Subject: A walking robot of our own

We write gait software and look after the machines it runs on in our clients' laboratories. We want a child-size bipedal humanoid robot that we can build, repair and alter ourselves, 50 a year.

It must walk, turn and sidestep on floors that slope up to 10° in any direction. It must also climb our test stairs, with 100 mm rise and 200 mm going, at 0.7 s a step. The arms swing and gesture, and each holds 1 kg at full reach while the robot stands. Hands aren't needed. The head looks to both sides and down at the stairs ahead.

Standing height is 1.25 m at most. Two people lift it, so the limit is 32 kg. One battery must last 1.5 hours at an average of 250 W, and is changed from behind while the robot hangs.

It always walks under a gantry. A slack strap, 25 mm wide, runs to its upper back and catches it when it falls or loses power. Allow for three times its weight.

We need a stop button on the back, and terminals for the two contacts of our wireless stop. Either must cut power to the joints even if one switching element has failed, and the computer must stay on. At power-up the robot must know every joint's angle, however its limbs hang.

Our software runs on a Jetson Orin NX on a 78 x 100 mm carrier, with four M3 holes 58 x 86 mm apart. It uses a RealSense D435 camera, 90 x 25 x 25 mm, with two M3 threads 45 mm apart at its back.

The robot works indoors, dry, at 10 to 35 °C. Our technicians must be able to exchange any one joint's drive with hand tools.

# The design

**What one leg has to carry**

I start from 25 kg. The pieces as now sized add up to about 28.7 kg, an estimate still to be weighed, so I check the joints at that figure.

- **Knee.** On the stair the rear leg is straight, and the hip is 180 mm ahead of the rear ankle and 20 mm behind the front one. With 235 mm from hip to knee and 260 mm from knee to ankle, the front shin leans about 37°. The weight then acts 260 x sin 37° + 20 = 176 mm behind the knee, which makes 28.7 x 9.81 x 0.176 = 50 Nm.
- **Hip roll.** On one leg the weight hangs 117 mm beside the hip: 28.7 x 9.81 x 0.117 = 33 Nm.
- **Ankle.** With all the weight on the toe tip, 113 mm ahead: 28.7 x 9.81 x 0.113 = 32 Nm.
- **Shoulder.** 1 kg in the fist, 420 mm out, takes 4.1 Nm.
- **Speed.** The knee bends about 90° in half a stair step. With even acceleration and braking it peaks at 2 x 90 / 0.35 = 514°/s.

**Twenty-three axes**

To set a foot down anywhere at any angle, a leg needs six axes: three at the hip, a knee, and ankle pitch and roll. Five would lose the ankle roll, and with it the side slope. Each arm gets four axes, the neck two and the waist one.

Both hip pitch drives lie back to back in the pelvis. Each is 64 mm long, so their outputs stand 65 mm from the middle. The hip fork adds 52 mm, which gives the 117 mm. One drive behind the other would bring the legs closer and ease the hip roll, but would put two 96 mm barrels into the pelvis' depth. I keep the wider stance, but the hip roll's margin stays open.

**Ankle drives in the calf**

A drive on each ankle axis is simplest, but one calf drive gives 30 Nm at its peak and the toe asks for 32. Two drives at the ankle would also have 2 x 260² / (101² + 163²) = 3.7 times the inertia about the knee that they have up in the calf.

So both sit in the shin, 101 and 163 mm below the knee. Each turns a 40 mm crank, and a rod joins it to one end of a bar at the heel. Cranks that move together pitch the foot; cranks that move oppositely roll it. Together they give at least 19.5 Nm rated and 40 Nm peak in pitch while the foot isn't rolled. The rod pulls well ahead of the drive's output bearing, so this drive has a double-row ball bearing.

**Four drives instead of one**

The large drive everywhere would mean 23 x 0.78 = 17.9 kg of motors, gears and output bearings. Four versions in three diameters bring that to 8.6 kg. Torque is the motor's times the gear ratio times 0.9:

- Large (hip pitch, knee): 1.43 x 40 x 0.9 = 51 Nm rated, 90 peak, 590°/s.
- Medium (waist, hip roll, hip yaw): 0.62 x 60 x 0.9 = 33 Nm rated, 60 peak.
- Calf: 0.30 x 54 x 0.9 = 14.6 Nm, rated at 14.5, 30 peak.
- Small (arms, neck): 0.20 x 48 x 0.9 = 8.6 Nm rated, 20 peak.

At the shoulder 4.5 Nm remain for the arm itself. At about 2.2 kg its centre of mass could lie 208 mm out. Its last heavy piece, the elbow drive, is at 205 mm, so the true centre is nearer.

Motors, planetary sets and bearings are bought. The housings are turned, with the seats for gear and stator bored in one chucking so that they run true. Separate screws keep a drive closed while it is out of its link.

**Knowing every angle at power-up**

An encoder on the motor alone can't tell one motor turn from the next. A 2 mm spindle therefore runs from the output flange through the hollow suns and rotor shaft to a second magnet under the driver board. One board reads both rotor and output.

**Links, and how 50 a year are made**

Hip housings, forks, thigh frames, shins and foot plates are milled from 7075-T6; the round sleeves in hip and upper arm are turned from 6061-T6. At 100 hip housings a year a casting tool has little to spread over, and these pieces need bored seats anyway. Hip roll, knee, shoulder roll, elbow and neck pitch are held on both sides, by the output and by an idler bearing on the drive's rear cover, so side loads don't fall on one bearing. One cheek of each fork comes off, or the drive couldn't go in.

Torso plates are cut by laser from 6061-T6, then drilled and tapped; only the base plate, which carries the waist drive, is milled. Most skins are sintered in PA12: they need double curvature and bosses, and no tool.

Waist, neck yaw, shoulder pitch, arm yaw, elbow, hip yaw and knee stop by a hardened dowel in an arc groove. Dowels also keep the ankle cranks off dead centre.

**A torso built round the battery**

The pack is 126 mm wide and slides between side plates 128 mm apart. Two rails fit blind grooves, so it goes in one way only. One groove guides it with 0.15 mm of play each side and the other has 0.5 mm, so they don't fight each other. The socket floats 0.7 mm sideways and never carries the pack.

The handle that takes the strap is screwed to the side plates' rear edges. Three times the weight is 845 N. In the middle of the grip, 12 x 13.5 mm over 122 mm, that gives 845 x 122 / 4 / 365 = 71 MPa, well below the 240 MPa at which 6061-T6 yields. The lower M4 screw on each side takes 845 / 2 x 38 / 21.5 = 747 N, where even class 8.8 bears 5 kN.

**Power, stop and cables**

A leg's six drivers may draw 16 + 9 + 9 + 16 + 5 + 5 = 60 A. All 23 could ask for 154 A, while the pack gives 120 A, so the computer caps the sum. The joints' supply passes two switches in series. Each belongs to its own channel, with one contact of the button and one of the wireless stop. The computer has a separate 12 V supply.

One chain of power and data runs down each limb from drive to drive, with a loop at each joint that it crosses. The plugs are keyed and screwed to the drives, so a moving cable doesn't pull on its contacts.

The leg cables set how far the waist may turn. They leave their plugs 14° either side of the middle and rise through an arc slot in the base plate, in which they can travel 59° each way. So the waist is free for 59 - 14 = 45°. At 90° the slot's end would push a cable 40 mm aside in the 48 mm between plug and plate, and bend it to (48² + 40²) / (4 x 40) = 24 mm, less than three times its diameter of 9 mm. It would wear there, and at up to 60 A a worn one can short and burn. The controller therefore keeps the waist to ±35°. The robot turns by its hip yaw, so the brief loses nothing.

**Assembly and service**

Rotors are pressed up on the bench and the drives built and tested. Then come the torso frame, pelvis, shells and handle, legs, arms and head, and last the battery and its door. The arm cables leave by notches on the shells' seam, so the shells close round a finished harness. To open the back, the handle comes off first. The robot hangs from it and can't stand without power, so it must lie on a bench before those screws are undone. A calf drive comes out after its crank.

**Check against the brief**

- **Height:** met. 549 mm to the hip, 402 to the neck and 183 to the crown make 1.13 m.
- **Mass:** met by the estimate, 28.7 kg against 32, but above my 25 kg start.
- **Stairs:** met for reach (37° of 45° at the ankle). The static knee torque, 50 of 51 Nm, rests on an estimated mass, so its rating isn't shown to suffice. The knee's rms torque over a climb must be worked out with the weighed mass. Knee speed is 514 of 590°/s for a bend of 90°; lifting the foot higher takes more, so the gait is to be tested. The 215 mm foot overhangs a 200 mm tread by at least 15 mm.
- **Slopes:** met in range of motion; the gait is to be tested. Roll is ±15°, but with the toes fully down the controller must keep to ±10°, or crank and rod touch. One of them must be relieved there, since a foot without power can get there too.
- **Turning, sidestepping, gestures:** met in range of motion, with ±45° of hip yaw, hip roll 45° outward and 20° inward, and ±150° at the shoulder. These gaits are untested too.
- **1 kg at full reach:** met for the joints, within rated torque. The fist has no fixing for the load, so it has to be strapped on.
- **Looking round:** met, 90° to each side and 60° down.
- **Running time:** met. 46.8 V x 9 Ah / 250 W = 1.7 h with a new pack. Once it has aged below 89% of its capacity, it misses the 1.5 hours. It must be replaced at that point, which costs more packs than running them down to the usual 80%.
- **Strap:** met for the handle. A real catch is to be tested.
- **Stop, angles at power-up, computer and camera:** met by layout; the stop is to be tested with one switch bridged. The wireless stop's contacts go to a four-pole header on the power board. The carrier's screws are 58 x 86 mm apart, the camera's 45 mm.
- **Climate:** to be tested. The driver boards run hot at peak current, so the peaks are for short spells.
- **Battery change:** met, from behind, with four screws to undo.
- **Exchange of drives:** met by layout, with hex keys, but some are slow. The waist drive's output screws can be reached only with both hip pitch drives out. A straight key reaches the screws between hip yaw drive and thigh only with the knee drive out, and the neck yaw drive's tube has its screws under a bonded collar, where a short angled key is needed. A new drive's output encoder needs its zero stored once.

Weak spots that remain:

- Hip roll has no margin at its rating on one leg, and lives on its 60 Nm peak for anything dynamic. If its rms torque in a gait works out above 33 Nm, it needs a stronger drive or a narrower stance.
- There are no brakes, so a robot without power hangs on its strap, as the brief foresees.
- Hip pitch, hip roll, shoulder roll and neck pitch have no stop pins and rely on the controller to stay in range. Without power nothing holds them there, so each must get a hard stop, which isn't in the model yet.
- The cranks' stop pins are highly stressed at peak torque, so they are hardened dowels. The pressure on their 5 mm deep seats in the shin must still be worked out.
- The leg cables' loops above the base plate flex whenever the waist turns, by up to 32 mm each way. How they wear there is to be tested.

**To change before release**

The leg cables have no hard stop that protects them, so this need is missed. The waist's stop groove lets the torso turn 93° each way. If the controller fails, or someone turns the robot while it hangs without power, the waist can pass 45° and damage a cable that later carries up to 60 A. The groove must end between 35° and 45°, at an angle still to be worked out on the finished harness. The model doesn't have this shorter groove yet, and its list of ranges still gives the waist ±90°, which the controller must not take over.

Also due before release are the hard stops for hip pitch, hip roll, shoulder roll and neck pitch, and the relief between the ankle's cranks and rods.

design.py (build123d, millimetres) builds the pieces and their assembly, and ends with product, the parts list, where each made piece names the folder of its shop programs. Part 1 of 4:

FILE: design.py
"""X points backward, y to the robot's right, z up. Each link is modelled about its own joint, with the limbs hanging straight."""

import functools
import math
from collections import defaultdict
from typing import NamedTuple

from build123d import *


# ---------------------------------------------------------------- skeleton

LEFT, RIGHT = -1, 1
SIDES = {LEFT: "left", RIGHT: "right"}
HIP_Y = 117  # middle to leg
ROLL_DROP = 20  # hip pitch axis down to the roll axis
THIGH, KNEE_BACK, SHIN = 235, 12, 260
ANKLE_DROP, SOLE_DROP = 22, 32  # ankle pitch axis to roll axis, and on to the ground
WAIST_Z = 61  # heights in the torso count from the hip pitch axis
SHOULDER_Y, SHOULDER_Z = 150, 314
UPPER_ARM, WRIST, FIST_TIP = 205, 180, 239
NECK_X, NECK_Z = -10, 402

# Degrees from upright: pitch is positive forward (the ankle: toes up), roll outward.
RANGES = {
    "waist": (-90, 90), "neck yaw": (-90, 90), "neck pitch": (-20, 60),
    "hip pitch": (-100, 100), "hip roll": (-20, 45), "hip yaw": (-45, 45), "knee": (0, 135),
    "ankle pitch": (-30, 45), "ankle roll": (-15, 15),
    "shoulder pitch": (-150, 150), "shoulder roll": (-10, 120), "arm yaw": (-90, 90), "elbow": (0, 120),
}
POSE = {
    "waist": -3, "neck yaw": 0, "neck pitch": 38,
    "left hip pitch": 51, "left hip roll": 0, "left hip yaw": 0, "left knee": 87, "left ankle pitch": 36, "left ankle roll": 0,
    "right hip pitch": -2, "right hip roll": -16, "right hip yaw": -22, "right knee": 58, "right ankle pitch": 43, "right ankle roll": 6,
    "left shoulder pitch": 7, "left shoulder roll": 10, "left arm yaw": 0, "left elbow": 56,
    "right shoulder pitch": -1, "right shoulder roll": 10, "right arm yaw": 0, "right elbow": 65,
}

# ---------------------------------------------------------------- screws

CAP, BUTTON, SUNK, GRUB = "ISO4762", "ISO7380", "ISO10642", "ISO4026"
SCREW_NAMES = {CAP: "Cap screw", BUTTON: "Button screw", SUNK: "Countersunk screw", GRUB: "Set screw"}
PITCH = {2: 0.4, 2.5: 0.45, 3: 0.5, 4: 0.7, 5: 0.8, 6: 1, 16: 1}
CLEARANCE = {2: 2.2, 2.5: 2.9, 3: 3.4, 4: 4.5, 5: 5.5, 6: 6.6}
HEAD = {2: 3.8, 2.5: 4.5, 3: 5.5, 4: 7, 5: 8.5, 6: 10}
BUTTON_HEAD = {3: 5.7, 4: 7.6}
KEY = {2: 1.5, 2.5: 2, 3: 2.5, 4: 3, 5: 4, 6: 5}
LEAD_IN = 0.4  # chamfer on bores, spigots and shaft ends
SLIP, WIDE_SLIP, TIGHT, GLUE = 0.03, 0.07, 0.02, 0.06  # on the diameter: the play of a spigot and of a wide pilot, a press fit, a bond line
PUSH = 0.01  # a journal that is pushed into its bearing by hand, g6
NIP = 0.2  # a journal or seat ends this short of its bearing, so that the bearing is what gets clamped
CAP_GAP = 0.1  # the same for a bearing cap: more than a ring's width may be under size
PRINTED_PLAY = 0.3  # each side, between sintered pieces
PIN, PIN_LENGTH = 4, 10  # dowels between frame pieces
DOWEL_OVER = 0.01  # an m6 dowel over its nominal size
STEEL_DENSITY = 0.00785  # grams a cubic mm


class Screws(NamedTuple):
    """A group of like screws. Each seat lies on the joint face, its z toward the head; grip is the length that is clamped."""
    standard: str
    d: float
    length: float
    grip: float
    seats: tuple

    def on(self, place):
        return self._replace(seats=tuple(place * seat for seat in self.seats))


def frame(at=(0, 0, 0), z=(0, 0, 1), x=None):
    return Plane(at, x_dir=x, z_dir=z).location


def facing(z, *points):
    return tuple(frame(point, z) for point in points)


def bolt_circle(diameter, count, z=0, flip=False):
    return tuple(Rot(0, 0, 360 * (k + 0.5) / count) * Pos(diameter / 2, 0, z) * Rot(180 * flip, 0, 0) for k in range(count))


# ---------------------------------------------------------------- drives

ROTOR_BEARING = (8, 16, 5)  # 688: bore, outside, width
SHAFT_BORE, SHAFT_DISC, KEY_LENGTH = 5.3, 3.5, 7  # the rotor shaft's bore, the disc under the magnets, and the socket for the sun's hexagon shank
SUN_KEY, SUN_COLLAR = 4.5, 7  # across the flats of that shank, and the collar that it is pressed in up to
SPINDLE, SPINDLE_BORE, SPINDLE_SEAT = 2, 2.4, 7.3  # from the output flange through suns and shaft to the encoder
ENCODER_MAGNET, CODE_RING = (SPINDLE, 4, 2.5), (7, 22, 1.5)  # on the spindle and on the rotor shaft
ENCODER_GAP = 1.8  # from the spindle's magnet to the board; the encoder takes up half of it
GEAR_SPIGOT, GEAR_FLANGE, GEAR_WALL = 1.5, 1.5, 2  # of the ring gear: ahead of its flange, that flange, and its back wall
CARRIER_PIN_L, CARRIER_PIN_PLAY, PIN_POSITION = 5, 0.02, 0.03  # the carrier's three pins, f7 in the flange's H7 holes, and the zone that each hole lies in
END_FLOAT = 0.25  # behind the second bearing of a shaft
HOUSING_WALL, THIN_WALL, END_TURNS, BEARING_BOSS = 6, 1.6, 3, 20
WINDING_GAP = 1.4  # from the end turns to ring gear, housing and shield
STATOR_PIN, STATOR_PIN_L, KEYWAY_DEPTH = 2, 6, 1.2  # a pin in the housing's wall clocks the stator, so that its leads stand under their holes
SHIELD_T, SHIELD_SPIGOT, BOARD_T, SPIGOT_H = 1.5, 1.2, 1.6, 2
LAND_W, LAND_H, SHIELD_RIM = 6, 0.9, 5.5  # the board touches its shield only on a land at each screw
THERMAL_PAD_T, THERMAL_PAD_W = 1, 5  # a soft strip on the rim, beside the power stage, takes the board's heat into the housing
SOCKET_L, SOCKET_W, SOCKET_H = 10, 14, 5.4  # XT30PW (2+2): power and CAN
SOCKET_PINS = ((-13.1, 4.5, 1.9), (-13.1, -0.5, 1.9), (-12.1, -4.6, 0.7), (-14.1, -4.6, 0.7),  # x and y from the mouth, hole: plus, minus, the bus,
               (-3.1, 7.5, 1), (-3.1, -7.5, 1))  # and the two anchors
TONGUE_W, SOCKET_PROUD = 17.4, 1.7  # the board under the socket, and how far the mouth stands past its edge
PLUG_NOSE, SOCKET_SUNK = 6, 2
EAR_SPAN, PLUG_SCREW_Y, EAR_SUNK = 27.6, 11, 1.5  # a drive's plug is screwed to a flat on the cover, this far behind the socket's mouth
PLUG_SCREWS = Screws(CAP, 2, 8, 4.5, facing((1, 0, 0), *((-EAR_SUNK, side * PLUG_SCREW_Y, SOCKET_H / 2) for side in SIDES)))
LEG_SOCKET_L, LEG_SOCKET_W, LEG_SOCKET_H, LEG_SOCKET_NOSE = 5, 15.5, 8.2, 7.7  # XT60PW, on the power board
LEG_SOCKET_PINS, LEG_FUSE_PEG = ((-7.65, 3.6, 2.7), (-7.65, -3.6, 2.7)), (-21, 4.5, 2.4)  # and the peg of the fuse holder behind it
LEG_SOCKET_TABS, TAB_SLOT = ((-1.65, 6.75), (-1.65, -6.75)), (2, 1)  # its two anchors, 13.5 apart and 6 ahead of the pins, and the plated slot for each
LEG_SOCKET_BACK = 1  # its shoulder behind the board's edge
LEG_CABLE, KNEE_CABLE, CALF_CABLE, ARM_CABLE = 9, 7.5, 6.5, 6  # over the sheath: a twisted pair, and two power cores of 4, 2.5, 1.5 or 1 square mm
DRIVER_ROOM = 3.5  # from the axis of a plug's screw to the nearest cable
LIGHT_D, LIGHT_ANGLE = 5, -120
VOLTS = 46.8  # 13 cells


class Hood(NamedTuple):
    """What is moulded over a plug's solder cups, its splices and the ends of its cables.
    x points out of the socket, and z up from the board: on a drive, toward its rear"""
    xs: tuple
    width: float
    zs: tuple
    sides: float = 0  # z of the cables that leave sideways, clear of the screws


HOODS = {"Plug": Hood((0, 16), SOCKET_W, (-3, 8)), "Leg outlet plug": Hood((LEG_SOCKET_NOSE, 26), LEG_SOCKET_W, (-5, 9)),
         "Leg plug": Hood((5.5, 19.5), 28, (-15, 7), SOCKET_H / 2 - DRIVER_ROOM - LEG_CABLE / 2),
         "Drive plug": Hood((2.5, 13.5), 22, (-11, 7), SOCKET_H / 2 - DRIVER_ROOM - CALF_CABLE / 2),
         "Trunk plug": Hood((2.5, 13.5), 22, (-1.5, 16.5), SOCKET_H / 2 + DRIVER_ROOM + ARM_CABLE / 2)}


class Drive(NamedTuple):
    """One size of joint drive. z = 0 is its output face, its body lies toward -z, its socket toward +x. Depths count from the output face."""
    size: str
    diameter: float
    length: float
    mount: float  # depth of the mounting face
    pilot: float  # diameter of the nose that centres the housing
    nose: float  # depth of the nose's end
    flange: float
    head: float  # depth of the output bearing
    bearing: str
    roller: tuple  # its bore, outside, width
    gear: float
    gear_length: float
    stages: tuple  # ratios of the first and the second planetary stage
    stator_length: float
    rotor_bore: float
    rotor: float
    spigot: float
    out_circle: float
    out_screw: int
    dowel: int
    mount_circle: float
    mount_screw: int
    mount_count: int
    idler: tuple  # bearing opposite the output
    rated: float  # Nm
    peak: float
    speed: float  # degrees a second
    amps: float  # in the motor's leads, at the peak
    lead: float  # hole in the board for each of the motor's leads
    lead_pitch: float
    motor: str
    grams: dict
    mount_turn: float = 0  # of the mounting screws against the socket

    stator = property(lambda d: d.diameter - 2 * HOUSING_WALL)
    gear_front = property(lambda d: d.head + d.roller[2])
    gear_back = property(lambda d: d.gear_front + d.gear_length)
    winding = property(lambda d: d.gear_back + WINDING_GAP)  # the stator's front
    tip = property(lambda d: d.gear_back - 1)  # of the rotor shaft, flush with its front bearing
    back = property(lambda d: d.gear_back + d.stator_length + (2 * WINDING_GAP + SHIELD_SPIGOT))  # the housing's end
    stator_pin = property(lambda d: frame((-d.stator / 2, 0, HOUSING_WALL + STATOR_PIN - d.back), (-1, 0, 0)))
    board = property(lambda d: d.back + 3.5)  # the board's underside
    rim = property(lambda d: d.back + SHIELD_T)  # of the cover
    ceiling = property(lambda d: d.board + BOARD_T + SOCKET_H + 0.5)
    joint = property(lambda d: d.gear_front + GEAR_SPIGOT + GEAR_FLANGE)  # the housing's front
    spindle_end = property(lambda d: d.board - ENCODER_GAP)  # flush with its magnet
    spindle = property(lambda d: d.spindle_end - d.gear_front + SPINDLE_SEAT)  # its length
    light = property(lambda d: d.board + BOARD_T + SOCKET_H / 2)  # middle of socket and light
    ring_pitch = property(lambda d: d.gear - 5)
    suns = property(lambda d: [d.ring_pitch / (ratio - 1) for ratio in d.stages])
    lead_x = property(lambda d: d.lead + 8.8 - d.stator / 2)
    leads = property(lambda d: [Pos(d.lead_x, d.lead_pitch), Pos(-math.hypot(d.lead_x, d.lead_pitch), 0), Pos(d.lead_x, -d.lead_pitch)])  # in board and shield
    kin = property(lambda d: SMALL if d.diameter == SMALL.diameter else d)  # whose shield, board and cover it has
    socket = property(lambda d: Pos(d.diameter / 2 - SOCKET_SUNK, 0, BOARD_T))
    idler_pocket = property(lambda d: d.idler[1] + SLIP)
    span = property(lambda d: (d.length + 1) / 2)  # middle of a fork to each cheek


# Torques are the motor's times both stages times 0.9
SMALL = Drive("Small", diameter=58, length=58, mount=6, pilot=42, nose=4, flange=35, head=7.5, bearing="Small roller", roller=(30, 41, 5),
              gear=43, gear_length=15, stages=(8, 6), stator_length=14, rotor_bore=22, rotor=28,
              spigot=12, out_circle=23, out_screw=3, dowel=4, mount_circle=50, mount_screw=3, mount_count=6, idler=(12, 21, 5),
              rated=8.6, peak=20, speed=570, amps=6, lead=1.1, lead_pitch=8.4, motor="95 W, 0.2 Nm, 0.47 Nm",
              grams=dict(stator=66, rotor=15, ring=54, carrier=32, second_sun=20, sun=1, outer=11, inner=9))
# The rod pushes on the calf drive's crank with up to 1.3 kN, well ahead of the bearing; so this one has two rows of balls, rated 6.4 kN at rest
CALF = SMALL._replace(size="Calf", length=65, mount=7, pilot=45, nose=1, head=3.5, bearing="Bearing 3806", roller=(30, 42, 10),
                      gear_length=17, stages=(9, 6), stator_length=18, mount_circle=52.5, mount_turn=30,
                      rated=14.5, peak=30, amps=8, motor="160 W, 0.3 Nm, 0.62 Nm",
                      grams=dict(stator=92, rotor=22, ring=59, carrier=40, second_sun=22, sun=1, outer=21, inner=17))
MEDIUM = Drive("Medium", diameter=78, length=61, mount=8, pilot=60, nose=1, flange=45, head=4, bearing="Medium roller", roller=(40, 56, 8),
               gear=58, gear_length=16, stages=(10, 6), stator_length=16, rotor_bore=32, rotor=40,
               spigot=16, out_circle=31, out_screw=4, dowel=5, mount_circle=70, mount_screw=4, mount_count=6, idler=(25, 37, 7),
               rated=33, peak=60, speed=570, amps=16, lead=1.4, lead_pitch=11, motor="370 W, 0.62 Nm, 1.12 Nm",
               grams=dict(stator=158, rotor=33, ring=94, carrier=68, second_sun=41, sun=1, outer=34, inner=28))
LARGE = Drive("Large", diameter=96, length=64, mount=8, pilot=72, nose=1, flange=56, head=4, bearing="Large roller", roller=(50, 66, 8),
              gear=76, gear_length=17, stages=(8, 5), stator_length=18, rotor_bore=44, rotor=54,
              spigot=20, out_circle=39, out_screw=5, dowel=6, mount_circle=85, mount_screw=4, mount_count=8, idler=(25, 37, 7),
              rated=51, peak=90, speed=590, amps=24, lead=2.2, lead_pitch=14, motor="590 W, 1.43 Nm, 2.5 Nm",
              grams=dict(stator=290, rotor=68, ring=143, carrier=120, second_sun=75, sun=3, outer=44, inner=36))


def output_screws(d):
    return Screws(CAP, d.out_screw, {3: 10, 4: 12, 5: 12}[d.out_screw], {3: 3, 4: 4, 5: 3}[d.out_screw], bolt_circle(d.out_circle, 6))


def mount_screws(d):
    """They pass through the link, the bearing cap and the ring gear's flange, and clamp these and the bearing's outer ring to the housing."""
    seats = bolt_circle(d.mount_circle, d.mount_count, -d.mount)
    return Screws(CAP, d.mount_screw, 18 if d is CALF else 16, d.mount - 1 - d.mount_screw, seats).on(Rot(0, 0, d.mount_turn))


def carrier_screws(d):
    """They go into the carrier's three posts, between its planets."""
    size = min(d.out_screw, 4)
    return Screws(CAP, size, 16, d.gear_front - size - NIP, bolt_circle(d.out_circle, 3, -d.gear_front))


def planet_places(diameter):
    return [Rot(0, 0, 60) * place for place in bolt_circle(diameter, 3)]


def case_screws(d):
    """They keep bearing cap, ring gear and housing together while the drive is out of its link."""
    seats = bolt_circle(min(d.mount_circle, d.diameter - 7), d.mount_count // 2, -d.joint)
    return Screws(CAP, 2.5, 10, d.joint - d.mount - 3, seats).on(Rot(0, 0, d.mount_turn))


def cover_screws(d):
    return Screws(CAP, 2.5, 16, 10, bolt_circle(d.diameter - HOUSING_WALL, 4, -d.back, flip=True))


def board_place(d):
    return Pos(0, 0, -d.board) * Rot(180, 0, 0)


def board_screws(d):
    """In the board's own frame."""
    return Screws(CAP, 2, 5, BOARD_T, bolt_circle(d.stator - 6.4, 4 if d is LARGE else 2))


def plug_threads(d):
    return PLUG_SCREWS.on(board_place(d) * d.socket)


def barrel(d, side=LEFT):
    """Where a drive lies in a hinge: centred, along y, its output toward that side."""
    return frame((0, side * d.span, 0), (0, side, 0), (0, 0, 1))


# ---------------------------------------------------------------- end stops

STOP_PLAY = 0.3  # each side of a stop pin in its groove


class Stop(NamedTuple):
    """A dowel in one link runs in an arc groove of the next, whose ends lie a few degrees past the joint's range."""
    pin: int
    length: float
    radius: float
    sweep: float  # degrees each way from the groove's middle
    depth: float = 2.5

    def pin_place(self, angle):
        """On the face of a link that carries a drive, in that drive's frame."""
        return Rot(0, 0, angle) * Pos(self.radius, 0, -1)


TUBE_STOP, ELBOW_STOP, ARM_STOP = Stop(4, 8, 24, 153), Stop(4, 8, 24, 62), Stop(4, 10, 31.5, 93, 3.5)
WAIST_STOP, HIP_STOP, KNEE_STOP = Stop(5, 10, 42.5, 93), Stop(5, 10, 35, 48, 3.5), Stop(6, 10, 42, 69.5, 3.5)
TUBE_PINS = {"shoulder pitch": (180,), "neck yaw": (120, 240)}  # two pins shorten the travel in the same groove
ELBOW_PIN, WAIST_PIN, KNEE_STOP_PIN, ARM_GROOVE = 60, 180, 90, 150  # degrees


# ---------------------------------------------------------------- hinges of arms, neck and hips

class Fork(NamedTuple):
    """A cheek on a drive's output, an idler cheek behind the drive, and between them a foot that faces -z."""
    drive: Drive
    foot_drive: Drive  # whose output pattern the foot has
    reach: float  # axis to the foot's face
    width: float
    radius: float
    cheek: float
    offset: float = 0  # of the foot, along x
    pad: float = 0  # on the idler cheek, where it meets the foot

    foot = property(lambda f: frame((f.offset, 0, -f.reach), x=(0, -1, 0)))
    end = property(lambda f: frame((f.offset, f.drive.span - f.pad, FORK_FOOT / 2 - f.reach), (0, 1, 0), (1, 0, 0)))
    pin = property(lambda f: f.end * Pos(7, 0))
    screws = property(lambda f: Screws(BUTTON, 4, 16, f.cheek + f.pad, tuple(f.end * Pos(side * (f.width / 2 - 6), 0) for side in SIDES)))


FORK_FOOT = 8
SMALL_FORK = Fork(SMALL, SMALL, reach=55, width=40, radius=29, cheek=6, pad=2)
HIP_FORKS = {side: Fork(MEDIUM, LARGE, reach=52, width=60, radius=38, cheek=8, offset=side * ROLL_DROP) for side in SIDES}
BRACKET_REACH, BRACKET_FOOT_T = 38, 7
BRACKET_FOOT = frame((0, 0, BRACKET_REACH), (0, 0, -1), (0, -1, 0))
CAP_D, CAP_H = 74, 8
CAP_SCREWS = Screws(CAP, 3, 8, 2, bolt_circle(58, 2))
CHEEK_HOLES = {"Medium": (12, 55), "Large": (10, 62)}  # lightening holes under a cap: their size and their circle
ARM_STOP_PINS = {side: frame((0, side * ARM_STOP.radius, -SMALL_FORK.reach), (0, 0, -1)) for side in SIDES}  # the left arm's in its fork, the right's in the idler cheek

SLEEVE_WALL, SLEEVE_LAP = 3, 10  # tubes round the yaw drives, and how far their lids reach in
CONE_LENGTH = UPPER_ARM - SMALL_FORK.reach - BRACKET_REACH  # arm yaw output to elbow bracket
WINDOW_D, PLUG_SLOT_W, PLUG_SLOT_H = 10, 30, 10
TUBE_LENGTH, TUBE_D, TUBE_FLANGE = 42, 64, 78  # carries a shoulder or neck drive
TUBE_VENT_D, TUBE_VENT_Z = 18, 27  # they let the torso's air at the drive
TUBE_SCREWS = Screws(CAP, 3, 10, 4, bolt_circle(71, 4, -TUBE_LENGTH))


def sleeve_bore(d):
    return d.diameter + 0.5


def sleeve_length(d):
    return d.length + 1 + SLEEVE_LAP


def plug_slot(d):
    """Its ends along a sleeve. The hip's hood lies above the wall, the arm's in it."""
    return -d.light - PLUG_SLOT_H / 2, (PLUG_SLOT_H / 2 if d is MEDIUM else 4 - HOODS["Drive plug"].zs[0]) - d.light


def sleeve_screws(d):
    seats = tuple(seat * Rot(0, 90, 0) for seat in bolt_circle(sleeve_bore(d), 6, SLEEVE_LAP / 2 - sleeve_length(d)))
    return Screws(SUNK, 3, 8, 2.5, seats)


# ---------------------------------------------------------------- pelvis and legs

HIP_FACE = HIP_Y - HIP_FORKS[LEFT].reach  # middle to each hip pitch output
BRIDGE_X, BRIDGE_Y, BRIDGE_T = 36, HIP_FACE - LARGE.mount, 12
BRIDGE_Z = WAIST_Z - BRIDGE_T / 2
WAIST_DRIVE = frame((0, 0, WAIST_Z), (0, 0, -1), (1, 0, 0))
HIP_DRIVE = frame((0, HIP_FACE, 0), (0, 1, 0), (0, 0, 1))  # the right one; the left is turned about z
PELVIS_SCREWS = Screws(CAP, 5, 12, 2, facing((0, 1, 0), *((x, BRIDGE_Y, BRIDGE_Z) for x in (-28, -11, 11, 28))))
PELVIS_PIN = frame((0, BRIDGE_Y, BRIDGE_Z), (0, 1, 0))
COVER_WALL = 2
PELVIS_COVER_SCREWS = Screws(BUTTON, 3, 8, COVER_WALL, facing((1, 0, 0), *((BRIDGE_X, side * 18, BRIDGE_Z) for side in SIDES)))

HIP_BARREL_END, HIP_NECK, HIP_LID = 17, 22, 50  # the barrel's rear end; the neck's half width; roll axis to the sleeve
HIP_POCKET_D, HIP_POCKET_Y = 36, 6.5  # the neck is hollow under the lid
HIP_SOCKET = 30  # degrees outward from straight up: its plug clears the fork at full roll
YAW_DROP = HIP_LID + sleeve_length(MEDIUM)  # roll axis to the yaw output
HIP_BRIM, HIP_LID_SCREWS = 2, sleeve_screws(MEDIUM).on(Pos(0, 0, YAW_DROP) * Rot(0, 0, 90))
THIGH_TOP = THIGH - ROLL_DROP - YAW_DROP  # knee to the yaw output
THIGH_HALF, THIGH_RIB, THIGH_FOOT_T = 28, 6, 8  # the channel under the thigh covers
THIGH_FOOT = frame((-KNEE_BACK, 0, THIGH_TOP), (0, 0, -1), (1, 0, 0))
THIGH_SCREWS = output_screws(MEDIUM)._replace(length=16, grip=THIGH_FOOT_T)
THIGH_COVER_SCREWS = {side: Screws(CAP, 3, 8, 2, facing((0, side, 0), *((x * (THIGH_HALF - THIGH_RIB / 2) - KNEE_BACK, side * (LARGE.span - 1), 70) for x in (-1, 1))))
                      for side in SIDES}

SADDLE_R, SADDLE_WEB, SADDLE_H = LARGE.diameter / 2 + 0.3, 2.7, 24  # the ribs end in a saddle round the knee drive, and a lower web joins them
THIGH_WINDOW_D, THIGH_WINDOW_Z = 24, 70
ACCESS_D = 7.5  # holes in that web, for the screws above it and their driver
SADDLE_ENDS = (20, -60)  # degrees behind straight up; the shin sweeps the rest

KNEE_SOCKET = 12  # degrees: the plug points up the middle of the channel
KNEE_DRIVES = {side: barrel(LARGE, side) * Rot(0, 0, -side * KNEE_SOCKET) for side in SIDES}  # outputs outward, cables on the inner side
KNEE_CABLE_R, KNEE_CABLE_PITCH = LARGE.socket.position.X + sum(HOODS["Leg plug"].xs) / 2, 11  # where its two cables leave the thigh
KNEE_CHEEK_R, KNEE_CHEEK_T = 44, 8
KNEE_BAND_R, KNEE_BAND = 56, 13  # the arc at the top of the shin that the cheeks are screwed to
KNEE_BOLTS = [(KNEE_BAND_R * math.sin(math.radians(a)), -KNEE_BAND_R * math.cos(math.radians(a))) for a in (-46, -28, -19, -10, 8)]
KNEE_PIN = KNEE_BOLTS.pop(2)
BAND_HOLE_D, BAND_HOLES = 8, (-37, -1)  # lightening holes between the bolts, and their degrees
KNEE_SCREWS = {side: Screws(CAP, 5, 12, 3, facing((0, side, 0), *((x, side * LARGE.span, z) for x, z in KNEE_BOLTS))) for side in SIDES}
KNEE_PINS = {side: frame((KNEE_PIN[0], side * LARGE.span, KNEE_PIN[1]), (0, side, 0)) for side in SIDES}
KNEE_CLIPS = {side: frame((-1.5, side * (LARGE.span + KNEE_CHEEK_T), -45.5), (0, side, 0), (-side, 0, -5 * side)) for side in SIDES}
KNEE_POST = 8  # under that clip
SHIN_WEB, SHIN_EYE, SHIN_HUB = 18, 15, 22
CALF_X, CALF_R, CALF_FACE = 9, 31.5, CALF.span
CALF_Z = {"upper": -101, "lower": -163}
CALF_SOCKET = {"upper": 134, "lower": 190}  # degrees from backward toward up
CALF_MID = sum(CALF_Z.values()) / 2
CALF_SCREWS = Screws(BUTTON, 3, 8, 2, facing((1, 0, 0), *((CALF_X + CALF_R, side * 4.5, CALF_MID) for side in SIDES)))

CRANK, CRANK_T, CRANK_BOSS = 40, 6, 4
CRANK_STOPS = (8, 150)  # degrees forward of straight down: 12 or more short of each dead centre
CRANK_PIN_R, CRANK_FLANK = 27, 31  # the stop pins' circle, and the degrees from a pin to the middle of the crank that lies on it
RODS = {"upper": (155, 16), "lower": (95, 7)}  # length and bow
ROD_W, ROD_T, ROD_EYE = 15, 7, 11
BALL_BORE, BALL_D, BALL_W, RACE_D, RACE_W = 6, 13, 9, 16, 5  # spherical plain bearing GE6-FW, which tilts 21 degrees
RACE_SEAT = RACE_D - TIGHT
ROD_Y = CALF_FACE + CRANK_T + CRANK_BOSS + BALL_W / 2
CRANK_SCREW = Screws(CAP, 6, 18, BALL_W, (Pos(CRANK, 0, CRANK_T + CRANK_BOSS),))
HEEL_X, HEEL_Z = 45, 35  # the heel bar, from the roll axis
HEEL_BAR_D, HEEL_COLLAR, HEEL_THREAD, HEEL_THREAD_L = 12, 13.5, 5, 9

PITCH_BUSH, PITCH_FLANGE_D = (10, 12, 9), 18  # ISO 3547 with a flange
ROLL_BUSH, BUSH_FLANGE_D, BUSH_FLANGE_T = (8, 10, 9.5), 15, 1  # ISO 3547 with a flange, which takes the rods' thrust
CROSS_SLOT = SHIN_HUB / 2 + BUSH_FLANGE_T + 0.1  # middle to each ear
CROSS_X, CROSS_Y, CROSS_EAR = 16, CROSS_SLOT + PITCH_BUSH[2] - BUSH_FLANGE_T, 11
KEEL_L, KEEL_R, ROLL_STOP = 7, 3, 18  # the keel under the cross meets the foot plate at this roll
BLOCK_FACE, BLOCK_W, BLOCK_L = CROSS_X + BUSH_FLANGE_T + 0.1, 30, 18.4
PITCH_PIN_D, PITCH_PIN_L = PITCH_BUSH[0] - SLIP, 47
PITCH_PIN_SEAT = PITCH_PIN_D - TIGHT  # the shin's eye is reamed under size, since the pin has to pass a bush on its way in
E_CLIP, E_CLIP_D, E_CLIP_T = 8, 16, 1  # DIN 6799: groove, outside, thickness
E_CLIP_Y, E_CLIP_GROOVE = CROSS_Y + 0.4, E_CLIP_T + 0.05
ROLL_PIN_D, ROLL_PIN_L = ROLL_BUSH[0] - SLIP, 52
ROLL_PIN_SCREW = Screws(GRUB, 4, 4, 4, facing((0, 0, -1), (0, 0, -ANKLE_DROP - ROLL_PIN_D / 2)))
FOOT_L, FOOT_W, FOOT_H, FOOT_R, TOE = 215, 100, 35, 46, 113
FOOT_WAIST, FOOT_WAIST_R = 86, 100
SOLE_T, FOOT_PLATE_T, SHOE_WALL = 5, 5, 2.5
FOOT_RIB_Y, FOOT_RIB_W, FOOT_RIB_H = 28, 3.5, 12  # a rib on each side of the ankle carries its torque to toe and heel
FOOT_RIB_ENDS = (-92, 78)
FOOT_FLOOR = SOLE_T + FOOT_PLATE_T - SOLE_DROP  # top of the foot plate
KEEL_Z = (FOOT_FLOOR + KEEL_R + (CROSS_Y - KEEL_R) * math.sin(math.radians(ROLL_STOP))) / math.cos(math.radians(ROLL_STOP)) - KEEL_R - ANKLE_DROP
BLOCK_PINS = {end: frame((end * (BLOCK_FACE + BLOCK_L / 2), 0, FOOT_FLOOR), (0, 0, -1), (1, 0, 0)) for end in (-1, 1)}
BLOCK_SCREWS = {end: Screws(SUNK, 5, 16, FOOT_PLATE_T, tuple(pin * Pos(0, side * 10) for side in SIDES)) for end, pin in BLOCK_PINS.items()}
SHOE_SCREWS = Screws(CAP, 4, 10, 5.5, (Pos(-62, 0, FOOT_FLOOR), Pos(78, 0, FOOT_FLOOR)))


def calf_drive(level, side):
    """The upper drive turns the outer crank, the lower one the inner."""
    out, turn = side if level == "upper" else -side, math.radians(CALF_SOCKET[level])
    return frame((CALF_X, out * CALF_FACE, CALF_Z[level]), (0, out, 0), (math.cos(turn), 0, math.sin(turn)))


def crank_stop_pins(level, side):
    out, turns = side if level == "upper" else -side, (math.radians(stop + end * CRANK_FLANK) for stop, end in zip(CRANK_STOPS, (-1, 1)))
    return facing((0, out, 0), *((CALF_X - CRANK_PIN_R * math.sin(a), out * (CALF_FACE - 1), CALF_Z[level] - CRANK_PIN_R * math.cos(a)) for a in turns))


# ---------------------------------------------------------------- torso

BASE_TOP = WAIST_Z + MEDIUM.mount
BASE_X, BASE_L, BASE_W, BASE_R = -6.5, 145, 166, 45
BASE_RIM, BASE_POCKET = 2, 5
CABLE_SLOT_R = 52
PLATE_T, SHELF_T, PANEL_T = 6, 5, 3
FRAME_X = 52
FRAME_OUT = SHOULDER_Y - BRACKET_REACH - TUBE_LENGTH
FRAME_IN = FRAME_OUT - PLATE_T
TRAY_Z, SHELF_Z, DECK_Z = 125, 213, NECK_Z - BRACKET_REACH - TUBE_LENGTH  # top faces
SHOULDER_DRIVES = {side: frame((0, side * (SHOULDER_Y - BRACKET_REACH), SHOULDER_Z), (0, side, 0), (0, 0, -1)) for side in SIDES}
NECK_DRIVE = frame((NECK_X, 0, NECK_Z - BRACKET_REACH), x=(-1, 0, 0))
BASE_SCREWS = Screws(CAP, 4, 12, 3, facing((0, 0, -1), *((x, side * (FRAME_IN + PLATE_T / 2), BASE_TOP) for x in (-32, -2, 28) for side in SIDES)))
TRAY_SCREWS, SHELF_SCREWS = (Screws(CAP, 3, 12, PLATE_T, tuple(frame((x, side * FRAME_IN, z - SHELF_T / 2), (0, side, 0)) for side in SIDES for x in (-40, 40)))
                             for z in (TRAY_Z, SHELF_Z))
DECK_SCREWS = Screws(CAP, 4, 16, PLATE_T, tuple(frame((x, side * FRAME_IN, DECK_Z - PLATE_T / 2), (0, side, 0)) for side in SIDES for x in (-44, 44)))

HANDLE_X, HANDLE_Z, HANDLE_H, HANDLE_T = 96, DECK_Z - PLATE_T / 2, 27, 12
HANDLE_Y = FRAME_IN + PLATE_T / 2
SCOOP_X, SCOOP_Z, SCOOP_W = 55, 294, 100  # a hollow in the back for the fingers round the grip: its floor, its lower edge, its width
HANDLE_SCREWS = Screws(CAP, 4, 30, 20, facing((1, 0, 0), *((FRAME_X, side * HANDLE_Y, HANDLE_Z + z) for side in SIDES for z in (-8, 8))))

BATTERY_L, BATTERY_W, BATTERY_H, BATTERY_FRONT = 124, 126, 81, -62
RAIL_Y, RAIL_W, RAIL_H, RAIL_END = 50, 6, 7, 46  # two rails run in blind grooves of the pack, which so goes in one way only
RAIL_PLAY = {LEFT: 0.15, RIGHT: 0.5}  # each side: one groove guides the pack, the other takes up the tolerances
RAIL_STOP_L, RAIL_STOP_H = 8, 18  # their upturned ends stop it, and keep its weight off the socket
RAIL_SCREWS = Screws(CAP, 3, 10, SHELF_T, facing((0, 0, -1), *((x, 0, TRAY_Z) for x in (-46, -30, 32))))
PAD, PAD_GAP, DOOR_PAD_Y, SHELF_PAD_Y = (50, 10, 3), 2, 32, 53  # foam strips press the battery down and into its socket
DOOR_X, DOOR_Z, DOOR_H, DOOR_W, DOOR_PROUD = 65, 163, 116, 130, 3
DOOR_SCREWS = Screws(CAP, 3, 8, 2, facing((1, 0, 0), *((DOOR_X, side * 30, z - SHELF_T / 2) for side in SIDES for z in (TRAY_Z, SHELF_Z))))
DOCK_L, DOCK_W, DOCK_H, DOCK_GAP = 10, 30, 22, 1.5
DOCK = Pos(BATTERY_FRONT - DOCK_GAP - DOCK_L / 2, 0, TRAY_Z)
TRAY_FRONT = BATTERY_FRONT - DOCK_GAP - DOCK_L - 0.5  # the tray's edge stands just ahead of the socket
DOCK_FLOAT, DOCK_LIFT = 0.7, 0.4  # the socket floats this far sideways and up, so that its contacts follow the pack and never carry it
SHOULDER_D, SHOULDER_L, SHOULDER_THREAD_L = 4, 4, 7  # of its two M3 shoulder screws
CONTACT_D, CONTACT_L, CONTACTS = 5, 14, facing((1, 0, 0), *((0, side * 7, DOCK_H / 2) for side in SIDES))  # pins on the dock, sunk sleeves in the pack

PANEL_Z, PANEL_H, RECESS_W, RECESS_H = 259, 68, 112, 54
PANEL = frame((FRAME_X, 0, PANEL_Z), (1, 0, 0), (0, 1, 0))
PANEL_SCREWS = Screws(CAP, 3, 10, PANEL_T, tuple(Pos(side * HANDLE_Y, up) for side in SIDES for up in (-26, 14)))
FAN, FAN_T, FAN_AT = 40, 10, Pos(-32, 0) * Rot(180, 0, 0)
FAN_SCREWS = Screws(CAP, 3, 12, 9, tuple(Pos(x, y) for x in (-16, 16) for y in (-16, 16)))
POD, POD_D, POD_H = Pos(34, 0, PANEL_T), 29, 16  # lifts the stop button, whose knob stands proud of the back through all of its stroke
POD_SCREWS = Screws(CAP, 3, 8, PANEL_T, bolt_circle(34, 2, flip=True))
BUTTON_D, BUTTONS = 16, {"Stop button": POD * Pos(0, 0, POD_H), "Power button": Pos(1, 0, PANEL_T)}

STACK = Pos(-20, 0, SHELF_Z)  # power board and computer, one above the other
STACK_L, STACK_W, STANDOFFS = 78, 100, (6, 25)
STACK_SCREWS = Screws(CAP, 3, 6, BOARD_T, tuple(Pos(x, y) for x in (-29, 29) for y in (-43, 43)))
SINK_X, SINK_L, SINK_W, SINK_H = 3, 42, 64, 28  # the computer's heat sink, with a fan that blows down into it
FIN_T, FIN_H, FIN_PITCH, SINK_FAN = 1, 16, 2.5, Pos(SINK_X, 0, SINK_H)
POWER_FRONT, POWER_BACK, POWER_W, OUTLET_PITCH = -45, 59, 112, 17.5
OUTLETS = {name: Pos(POWER_FRONT + (LEG_SOCKET_BACK if "leg" in name else -SOCKET_PROUD), OUTLET_PITCH * (k - 2), BOARD_T) * Rot(0, 0, 180)
           for k, name in enumerate(("left arm", "left leg", "trunk", "right leg", "right arm"))}
TERMINALS = {"battery plus": (-5, -50), "battery minus": (-18, -50), "brake resistor": (-19, 50), "CAN": (18, 52), "computer": (36, 2),  # on the power board
             "cut-out": (-38, 51), "fan": (54, -32), "monitor": (37, -45), "power button": (46, 1), "radio": (42, 46), "stop button": (54, 24),
             **{f"{name} leg": (-28, side * OUTLET_PITCH + 4) for side, name in SIDES.items()}}
BATTERY_LEAD = 3.5  # the holes for its cores of 6 square mm
HEADER_PITCH = 2.5  # JST XH
MODULES = {  # boxed units with two ears: length, width, height and place
    "Battery socket": (DOCK_L, DOCK_W, DOCK_H, DOCK),
    "Inertial unit": (22, 24, 10, Pos(-55, 0, BASE_TOP)),
    "CAN interface": (36, 56, 12, frame((0, -FRAME_OUT, 244), (0, -1, 0), (0, 0, 1))),
    "Radio receiver": (24, 56, 9, frame((0, FRAME_OUT, 244), (0, 1, 0), (0, 0, 1))),
    "Brake resistor": (16, 40, 8, frame((-2, FRAME_OUT, 78), (0, 1, 0), (0, 0, 1))),
}

SHELL_WALL, SEAM_X, SEAM = 2.2, -3, 0.6
SHELL_SCREWS = {end: Screws(CAP, 3, 8, 2.5, tuple(frame((x, side * FRAME_OUT, z), (0, side, 0)) for side in SIDES for x, z in spots))
                for end, spots in (("front", ((-36, 96), (-45, 288))), ("back", ((32, 96), (44, 288))))}
COLLAR_D, COLLAR_H, COLLAR_FLOOR, COLLAR_WALL = 87, 8, -2, 2  # round the foot of the neck; heights from the neck drive's output
NECK_WAY, NECK_WAY_D = Pos(-45, 0), 20  # for the neck's cables, through collar and back shell
ARM_CABLE_Y = 82  # its notch lies on the shells' seam, so that they close round the finished harness

WAIST_SLOT_W, GROMMET_L, GROMMET_W, GROMMET_WALL = 20, 24, 13, 1.3  # lined slots for the cables that move
GROMMET_DEPTH = 6.8
NECK_CABLE_R = 46
NECK_GROMMET = frame((NECK_X + NECK_CABLE_R, 0, DECK_Z - PLATE_T), (0, 0, -1), (0, 1, 0))
CLIP_SCREW = Screws(CAP, 3, 6, 2, (Pos(),))
LEG_CLIP_Y = 11  # on the tray's front edge, half a turn round the waist drive from the cables' slot
LEG_CLIPS = {side: frame((TRAY_FRONT, side * LEG_CLIP_Y, TRAY_Z - SHELF_T / 2), (-1, 0, 0), (0, -1, 2 * side)) for side in SIDES}
ARM_CLIPS = {side: frame((-47, side * FRAME_OUT, 302), (0, side, 0), (-side, 0, -2 * side)) for side in SIDES}
DECK_CLIP = frame((-42, -33, DECK_Z - PLATE_T), (0, 0, -1), (1, 0, 0))


def clip_eye(diameter):
    """Where a clip holds its cable, which runs along x."""
    return 0, 4.5 + diameter / 2, 1 + diameter / 2


def module_screws(name):
    return Screws(CAP, 3, 6, 2, tuple(Pos(0, side * (MODULES[name][1] / 2 + 4)) for side in SIDES))


def module_threads(name):
    return module_screws(name).on(MODULES[name][3])


SIDE_PLATE_THREADS = (BASE_SCREWS, HANDLE_SCREWS, PANEL_SCREWS.on(PANEL), TUBE_SCREWS.on(SHOULDER_DRIVES[RIGHT]), *SHELL_SCREWS.values(),
                      module_threads("Radio receiver"), module_threads("Brake resistor"), CLIP_SCREW.on(ARM_CLIPS[RIGHT]))
DECK_THREADS = (DECK_SCREWS, TUBE_SCREWS.on(NECK_DRIVE), CLIP_SCREW.on(DECK_CLIP))
SHELF_THREADS = {TRAY_Z: (DOOR_SCREWS, TRAY_SCREWS, module_threads("Battery socket"), *(CLIP_SCREW.on(clip) for clip in LEG_CLIPS.values())),
                 SHELF_Z: (DOOR_SCREWS, SHELF_SCREWS, STACK_SCREWS.on(STACK))}


# ---------------------------------------------------------------- head and sculpted skins

EAR_Z, EAR_D, EAR_SEAT, EAR_T = 105, 44, 54, 5
EAR_DISH_D, EAR_DISH = 32, 1  # the sunken middle of an ear cap
MAGNET_D, MAGNET_T = 6, 2.5
JAW = Plane((0, 0, 56), z_dir=(-0.38, 0, 1))  # the head's slanted underside
VISOR_X, VISOR_Z, VISOR_H = -50, 112, 56
NOD = 7  # the head sits this much further forward than its neck
POST_L, POST_W, BEAM_Y = 40, 36, 46  # the neck post and its cross beam
HEAD_SCREWS = {side: Screws(CAP, 3, 10, 4.5, facing((0, side, 0), *((x, side * BEAM_Y, EAR_Z) for x in (-8, 8)))) for side in SIDES}
CAMERA, CAMERA_SIZE = frame((-35, 0, VISOR_Z + 5), (1, 0, 0), (0, 1, 0)), (90, 25, 25)  # RealSense D435: two M3, 45 apart, entered 3 at most
CAMERA_SCREWS = Screws(CAP, 3, 8, 5, (Pos(-22.5, 0), Pos(22.5, 0)))
SIGHT_W, SIGHT_H, SIGHT_FLARE = 72, 13, 45  # the opening in the visor before its lenses, which widens as their field does
HEAD_CLIP = Pos(6, 27, EAR_Z + 5)
FIST_KEY = 16
DIMPLE, DIMPLE_R = (-41.5, 0, -212), 22  # the ball that hollows the fist's thumb side
FIST_SCREW = Screws(CAP, 5, 16, 8, facing((0, 0, -1), (0, 0, -WRIST - 4)))


class Skin(NamedTuple):
    """Rows (z, front, back, half width, fullness), and the domes (depth, squareness at front, back and sides) that close the ends."""
    rows: tuple
    bottom: tuple = None
    top: tuple = None


TORSO_SKIN = Skin(((BASE_TOP + 0.3, -81, 68, 84, 3.5), (115, -87, 76, 90, 3.5), (175, -93, 79, 96, 3.5), (372, -97, 79, 103, 3.3)), top=(130, 2.1, 3.3, 6))
DOOR_SKIN = TORSO_SKIN._replace(rows=tuple((z, front, back + DOOR_PROUD, *rest) for z, front, back, *rest in TORSO_SKIN.rows))
HEAD_SKIN = Skin(((29, -44, 8, 25, 2.2), (37, -58, 26, 37, 2.2), (50, -66, 42, 46, 2.3), (76, -69, 58, 54, 2.4), (107, -71, 64, 58, 2.5), (183, -71, 63, 56, 2.5)), top=(46, 2, 2, 2.2))
VISOR_SKIN = HEAD_SKIN._replace(rows=tuple((*row[:4], 4.2) for row in HEAD_SKIN.rows))  # fuller, to pass round the camera
THIGH_SKIN = Skin(((2, -60, 18, 38, 3.5), (25, -59, 22, 41, 3.5), (55, -56, 25, 42, 3.2), (78, -55, 27, 42, 2.8), (THIGH_TOP, -54, 30, 42, 2.4)))
FOREARM_SKIN = Skin(((-WRIST, -19, 19, 19, 2), (-130, -22, 22, 22, 2.1), (-85, -24, 24, 27, 2.4), (-SMALL_FORK.reach, -22, 22, 34, 3)))
FIST_SKIN = Skin(((-FIST_TIP, -22, 26, 22, 2.6), (-205, -20, 26, 22, 2.5), (-190, -18, 21, 19, 2.2), (-WRIST, -18, 18, 18, 2)), bottom=(18, 2.2, 2.2, 2.2))


# ---------------------------------------------------------------- features that many pieces share

def side_view(y):
    """A sketch plane in x and z at y; it extrudes toward -y."""
    return Plane.XZ.offset(-y)


def belt(plane, *pulleys):
    """The outline of a belt run anticlockwise round pulleys (x, y, radius): 0 is a corner, a negative radius a hollow."""
    runs = []
    for (ax, ay, ar), (bx, by, br) in zip(pulleys, pulleys[1:] + pulleys[:1]):
        turn = math.atan2(by - ay, bx - ax) + math.asin(round((ar - br) / math.hypot(bx - ax, by - ay), 12))
        c, s = math.cos(turn), math.sin(turn)
        runs.append(((ax + ar * s, ay - ar * c), (bx + br * s, by - br * c), (c, s)))
    with BuildSketch(plane) as outline:
        with BuildLine():
            for (start, end, way), (onward, _, _) in zip(runs, runs[1:] + runs[:1]):
                if math.dist(start, end) > 0.001:
                    Line(start, end)
                if math.dist(end, onward) > 0.001:
                    TangentArc(end, onward, tangent=way)
        make_face()
    return outline.sketch


def half_section(*corners):
    """A turned piece's section through corners (diameter, z); a third number chamfers that corner."""
    plain, points = [Vector(c[0] / 2, c[1]) for c in corners], []
    for k, corner in enumerate(corners):
        neighbours = (plain[k - 1], plain[(k + 1) % len(plain)])
        points += [plain[k] + (n - plain[k]).normalized() * corner[2] for n in neighbours] if len(corner) > 2 else [plain[k]]
    with BuildSketch(Plane.XZ) as outline:
        Polygon(*points, align=None)
    return outline.sketch


def disc(diameter, z0, z1, *places, mode=Mode.ADD):
    with Locations(*[place * Pos(0, 0, (z0 + z1) / 2) for place in places or [Pos()]]):
        Cylinder(diameter / 2, abs(z1 - z0), mode=mode)


def bore(diameter, z0, z1, *places):
    disc(diameter, z0, z1, *places, mode=Mode.SUBTRACT)


def block(xs, ys, zs, mode=Mode.ADD):
    with Locations(tuple(sum(ends) / 2 for ends in (xs, ys, zs))):
        Box(*(abs(b - a) for a, b in (xs, ys, zs)), mode=mode)


def seat(diameter, depth, place):
    """A bore with a lead-in, from the face at place along its z."""
    bore(diameter, 0, depth, place)
    with Locations(place * Pos(0, 0, LEAD_IN / 2)):
        Cone(diameter / 2 + LEAD_IN, diameter / 2, LEAD_IN, mode=Mode.SUBTRACT)


def clearance_holes(screws, room=0, play=0.5):
    """Holes in the clamped piece, countersunk or with a counterbore of that room above the grip."""
    bore(CLEARANCE[screws.d], -0.5, screws.grip + room, *screws.seats)
    if screws.standard == SUNK:
        rim, depth = 1.12 * screws.d + 1, 0.62 * screws.d + 1
        with Locations(*[s * Pos(0, 0, screws.grip + 1 - depth / 2) for s in screws.seats]):
            Cone(rim - depth, rim, depth, mode=Mode.SUBTRACT)
    elif room:
        bore(HEAD[screws.d] + play, screws.grip, screws.grip + room, *screws.seats)


def tapped_depth(screws):
    return math.ceil(screws.length - screws.grip + 4 * PITCH[screws.d])


def tapped_holes(screws, depth=None):
    bore(screws.d, 0, -(depth or tapped_depth(screws)), *screws.seats)


def insert_holes(screws):
    bore(screws.d + 1, 0, screws.grip - screws.length - 2, *screws.seats)


def dowel_hole(place, depth=PIN_LENGTH / 2 + 2):
    """Behind the face at place; a negative depth goes ahead of it."""
    bore(PIN, 0, -depth, place)


def output_holes(d, place, thickness, screws=None):
    """Where a link lies on an output flange: pilot bore, dowel hole and six screws."""
    screws = screws or output_screws(d)
    seat(d.spigot, thickness, place)
    bore(d.dowel, 0, thickness + 1, place * Pos(d.out_circle / 2, 0))
    clearance_holes(screws.on(place), thickness - screws.grip)


def mount_holes(d, place):
    """Where a link carries a drive's housing: pilot bore and counterbored screws."""
    seat(d.pilot, d.mount - 1, place * Pos(0, 0, -d.mount))
    clearance_holes(mount_screws(d).on(place), d.mount_screw)


def idler_seat(d, thickness):
    """The idler bearing's pocket in a cheek; its shoulder touches the outer ring only."""
    place = frame((0, d.span, 0), (0, 1, 0))
    seat(d.idler_pocket, d.idler[2], place)
    bore(d.idler[1] - 3, 0, thickness, place)


def cap_place(side, y):
    return frame((0, side * y, 0), (0, side, 0), (0, 0, 1))


def cap_holes(d, side, thickness):
    """A cheek's threads for its cap, and between them the lightening holes that the cap hides."""
    place, (size, circle) = cap_place(side, d.span + thickness), CHEEK_HOLES[d.size]
    tapped_holes(CAP_SCREWS.on(place), thickness)
    bore(size, 0, -thickness, *[place * hole for k, hole in enumerate(bolt_circle(circle, 10)) if k % 5 != 2])


def arc_slot(place, radius, start, end, width):
    with BuildSketch(place) as slot:
        with BuildLine(mode=Mode.PRIVATE):
            middle = CenterArc((0, 0), radius, start, end - start)
        SlotArc(middle, width)
    return slot.sketch


def stop_groove(stop, place):
    """In the face at place, whose z points into the piece and whose x to the groove's middle."""
    half = stop.sweep - math.degrees(STOP_PLAY / stop.radius)
    extrude(arc_slot(place, stop.radius, -half, half, stop.pin + 2 * STOP_PLAY), stop.depth, mode=Mode.SUBTRACT)


def socket_holes(place, pins):
    for x, y, diameter in pins:
        bore(diameter, 0, -BOARD_T, place * Pos(x, y))


def section(z, front, back, half, fullness):
    """A level outline from front to back and half as wide each way; fullness 2 is an ellipse, 4 a cushion."""
    def point(step):
        c, s = math.cos(step * math.pi / 16), math.sin(step * math.pi / 16)
        r = (abs(c) ** fullness + abs(s) ** fullness) ** (-1 / fullness)
        return Vector((front + back) / 2 + r * c * (back - front) / 2, r * s * half, z)

    def arc(first):
        ways = [(point(k + 0.01) - point(k - 0.01)) * 50 for k in (first, first + 16)]
        return Edge.make_spline([point(first + k) for k in range(17)], ways, parameters=list(range(17)), scale=False)

    return Wire([arc(4), arc(20)])

def domed(row, depth, squareness):
    """Rows that close an end over depth; a squareness above 2 keeps the width longer, as shoulders do."""
    z, front, back, half, fullness = row
    mid, rows = (front + back) / 2, []
    for f in (0.12, 0.2, 0.3, 0.4, 0.5, 0.6, 0.7, 0.8, 0.87, 0.93, 0.97, 0.99, 1):
        rise = math.sqrt(1 - f * f)
        ahead, behind, across = ((1 - rise ** square) ** (1 / square) for square in squareness)
        rows.append((z + depth * (1 - rise), mid + (front - mid) * ahead, mid + (back - mid) * behind, half * across, fullness))
    return rows


def evenly(rows, count=22):
    """Rows at even steps, on curves that pass through the given ones and never overshoot them."""
    steps = [math.hypot(b[0] - a[0], max(abs(v - u) for u, v in zip(a[1:4], b[1:4]))) for a, b in zip(rows, rows[1:])]
    rates = [[(v - u) / h for u, v in zip(a, b)] for a, b, h in zip(rows, rows[1:], steps)]
    slopes = [rates[0], *([2 * p * q / (p + q) if p * q > 0 else 0 for p, q in zip(a, b)] for a, b in zip(rates, rates[1:])), rates[-1]]
    out = []
    for i in range(count):
        s, k = i * sum(steps) / (count - 1), 0
        while k < len(steps) - 1 and s > steps[k]:
            s, k = s - steps[k], k + 1
        t, h = s / steps[k], steps[k]
        out.append([(1 - t) ** 2 * ((1 + 2 * t) * a + t * h * p) + t * t * ((3 - 2 * t) * b + (t - 1) * h * q)
                    for a, b, p, q in zip(rows[k], rows[k + 1], slopes[k], slopes[k + 1])])
    return out


@functools.cache
def skin(shape, wall=0.0):
    """The smooth solid through a Skin's rows; with wall, the room inside it, which runs past an open end."""
    rows = []
    for k, row in enumerate(shape.rows):
        a, b = shape.rows[max(k - 1, 0)], shape.rows[min(k + 1, len(shape.rows) - 1)]
        inset = [wall * math.hypot(1, (b[i] - a[i]) / (b[0] - a[0])) for i in (1, 2, 3)]
        rows.append((row[0], row[1] + inset[0], row[2] - inset[1], row[3] - inset[2], row[4]))
    ends = []
    for row, way, dome in ((rows[0], 1, shape.bottom), (rows[-1], -1, shape.top)):
        row = (row[0] + way * (wall if dome else -bool(wall)), *row[1:])
        ends.append(domed(row, way * (dome[0] - wall), dome[1:])[::way] if dome else [row])
    return Solid.make_loft([section(*row) for row in evenly(ends[0] + rows[1:-1] + ends[1])])


# ---------------------------------------------------------------- drive pieces

def make_bearing_cap(d):
    """The drive's nose. The output bearing is pressed into it, and clamped between its lip and the ring gear's spigot."""
    lip, tight, nose, end = d.roller[1] - 4, d.roller[1] - TIGHT, d.pilot - WIDE_SLIP, d.gear_front + GEAR_SPIGOT - CAP_GAP
    with BuildPart() as cap:
        revolve(half_section(
            (lip, -d.nose, LEAD_IN), (nose, -d.nose, LEAD_IN), (nose, -d.mount), (d.diameter, -d.mount, LEAD_IN), (d.diameter, -end, LEAD_IN),
            (d.gear, -end, LEAD_IN), (d.gear, NIP - d.gear_front), (tight, NIP - d.gear_front, 0.3), (tight, -d.head), (lip, -d.head)), Axis.Z)
        bore(CLEARANCE[d.mount_screw], 0, -end, *mount_screws(d).seats)
        clearance_holes(case_screws(d), 3, 0.8)
    return cap.part


def make_housing(d):
    """A thin tube round gears and motor, with a tapped collar at each end."""
    stack, shoulder, step = d.winding + END_TURNS, d.stator - 1.2, d.gear_back - THIN_WALL
    neck, waist = d.gear + 2 * THIN_WALL, d.stator + 2 * THIN_WALL
    front, rear = d.joint + d.mount_screw + 2, d.back - HOUSING_WALL
    with BuildPart() as housing:
        revolve(half_section(
            (d.gear, -d.joint, LEAD_IN), (d.diameter, -d.joint, LEAD_IN), (d.diameter, -front), (neck, -front), (neck, -step), (waist, -step),
            (waist, -rear), (d.diameter, -rear), (d.diameter, -d.back, LEAD_IN), (d.stator, -d.back, LEAD_IN), (d.stator, -stack),
            (shoulder, -stack), (shoulder, -d.gear_back), (d.gear, -d.gear_back, LEAD_IN)), Axis.Z)
        tapped_holes(mount_screws(d), front - d.mount)
        tapped_holes(case_screws(d), front - d.joint)
        tapped_holes(cover_screws(d), HOUSING_WALL)
        bore(STATOR_PIN, -1, THIN_WALL + 1, d.stator_pin)
    return housing.part


def make_flange(d):
    """The output: three carrier pins drive it, and three screws clamp the bearing's inner ring between it and the carrier."""
    with BuildPart() as flange:
        revolve(half_section(
            (0, SPIGOT_H), (d.spigot - SLIP, SPIGOT_H, LEAD_IN), (d.spigot - SLIP, 0), (d.flange, 0, LEAD_IN), (d.flange, -d.head),
            (d.roller[0], -d.head), (d.roller[0], NIP - d.gear_front, LEAD_IN), (0, NIP - d.gear_front)), Axis.Z)
        bore(SPINDLE, SPINDLE_SEAT + 0.5 - d.gear_front, -d.gear_front)
        clearance_holes(carrier_screws(d), 5)
        tapped_holes(output_screws(d), d.gear_front)
        bore(d.dowel, 0, -d.gear_front, *planet_places(d.out_circle))  # the first also takes the link's dowel
    return flange.part


def make_rotor_shaft(d):
    """A steel tube with a disc for the magnets; the sun's hexagon shank is pressed into its front end."""
    journal, front, rear = ROTOR_BEARING[0], d.tip + ROTOR_BEARING[2], d.back - 1 - ROTOR_BEARING[2]  # the two bearing shoulders
    drum, stub, end = d.rotor_bore - GLUE, CODE_RING[0] - SLIP, d.back + 0.4 + CODE_RING[2]
    near, far = (d.winding + (d.stator_length + way * SHAFT_DISC) / 2 for way in (-1, 1))
    with BuildPart() as shaft:
        revolve(half_section(
            (SUN_KEY, -d.tip, 0.6), (journal, -d.tip, 0.3), (journal, -front), (journal + 2, -front), (journal + 2, -near), (drum, -near, LEAD_IN),
            (drum, -far, LEAD_IN), (journal + 2, -far), (journal + 2, -rear), (journal, -rear), (journal, CODE_RING[2] - end, 0.2), (stub, CODE_RING[2] - end),
            (stub, -end, 0.2), (SHAFT_BORE, -end), (SHAFT_BORE, -d.tip - KEY_LENGTH), (SUN_KEY, -d.tip - KEY_LENGTH)), Axis.Z)
        with BuildSketch(Plane.XY.offset(-d.tip)):
            RegularPolygon(SUN_KEY / 2, 6, major_radius=False)
        extrude(amount=-KEY_LENGTH, mode=Mode.SUBTRACT)
        if d.kin is not SMALL:
            bore(d.rotor_bore // 3 - 3, -near, -far, *[Rot(0, 0, 30) * hole for hole in bolt_circle((d.rotor_bore + journal + 2) / 2, 6)])
    return shaft.part


def make_shield(d):
    """Closes the motor, holds the rear bearing and carries the board on its lands, clear of the rim."""
    spigot, pocket, boss_end = d.stator - SLIP, ROTOR_BEARING[1] + SLIP, ROTOR_BEARING[2] + 1 - d.back
    rim, recess, shoulder, face = d.stator - 2 * SHIELD_RIM, CODE_RING[1] + 2, 1 - d.back - END_FLOAT, SHIELD_SPIGOT - d.back
    with BuildPart() as shield:
        revolve(half_section(
            (pocket, boss_end, LEAD_IN), (BEARING_BOSS, boss_end, LEAD_IN), (BEARING_BOSS, face), (spigot, face, LEAD_IN), (spigot, -d.back),
            (d.diameter, -d.back), (d.diameter, -d.rim), (spigot, -d.rim), (spigot, -d.board, LEAD_IN), (rim, -d.board), (rim, -d.back - 0.3),
            (recess, -d.back - 0.3), (recess, -d.back), (pocket - 3, -d.back), (pocket - 3, shoulder), (pocket, shoulder)), Axis.Z)
        with BuildSketch(Plane.XY.offset(-d.board)):
            Circle(d.diameter / 2)
            with Locations(*board_screws(d).seats):
                Rectangle(2 * SHIELD_RIM, LAND_W, mode=Mode.SUBTRACT)
        extrude(amount=LAND_H, mode=Mode.SUBTRACT)
        clearance_holes(cover_screws(d))
        tapped_holes(board_screws(d).on(board_place(d)))
        for hole in d.leads:
            seat(d.lead + 1.8, d.board + face, hole * frame((0, 0, face), (0, 0, -1)))
    return shield.part


def make_cover(d, idler=False):
    """idler: with the journal for a fork's second cheek."""
    rim, ceiling, journal = d.rim, d.ceiling, d.idler[0] - PUSH
    shoulder, end = d.length + 1 - END_FLOAT, d.length + 1 + d.idler[2]
    middle = [(journal + 2.5, -d.length), (journal + 2.5, -shoulder), (journal, -shoulder), (journal, -end, LEAD_IN), (0, -end)]
    width = 2 * (HOUSING_WALL - THIN_WALL)
    radius, boss = d.stator / 2, math.degrees(16 / d.stator)
    with BuildPart() as cover:
        revolve(half_section(
            (0, -ceiling), (d.stator, -ceiling), (d.stator, -rim, LEAD_IN), (d.diameter, -rim, LEAD_IN), (d.diameter, -d.length),
            *(middle if idler else [(0, -d.length)])), Axis.Z)
        clearance_holes(cover_screws(d), 3)
        for start, end in ((45, 135), (135, 225), (LIGHT_ANGLE + 3, -45)):  # the wall is thinned between its screws and its light
            extrude(arc_slot(Pos(0, 0, -rim), radius, start + boss, end - boss, width), rim - ceiling, mode=Mode.SUBTRACT)
        block((0, d.diameter), (-TONGUE_W / 2 - 0.3, TONGUE_W / 2 + 0.3), (-rim, -ceiling), Mode.SUBTRACT)
        block((d.socket.position.X - EAR_SUNK, d.diameter), (-d.diameter, d.diameter), (-rim, -ceiling), Mode.SUBTRACT)
        tapped_holes(plug_threads(d), HOUSING_WALL)
        bore(LIGHT_D + 0.1, -1, HOUSING_WALL + 1, light_place(d, d.stator))
    return cover.part


def light_place(d, diameter):
    return Rot(0, 0, LIGHT_ANGLE) * frame((diameter / 2, 0, -d.light), (1, 0, 0))
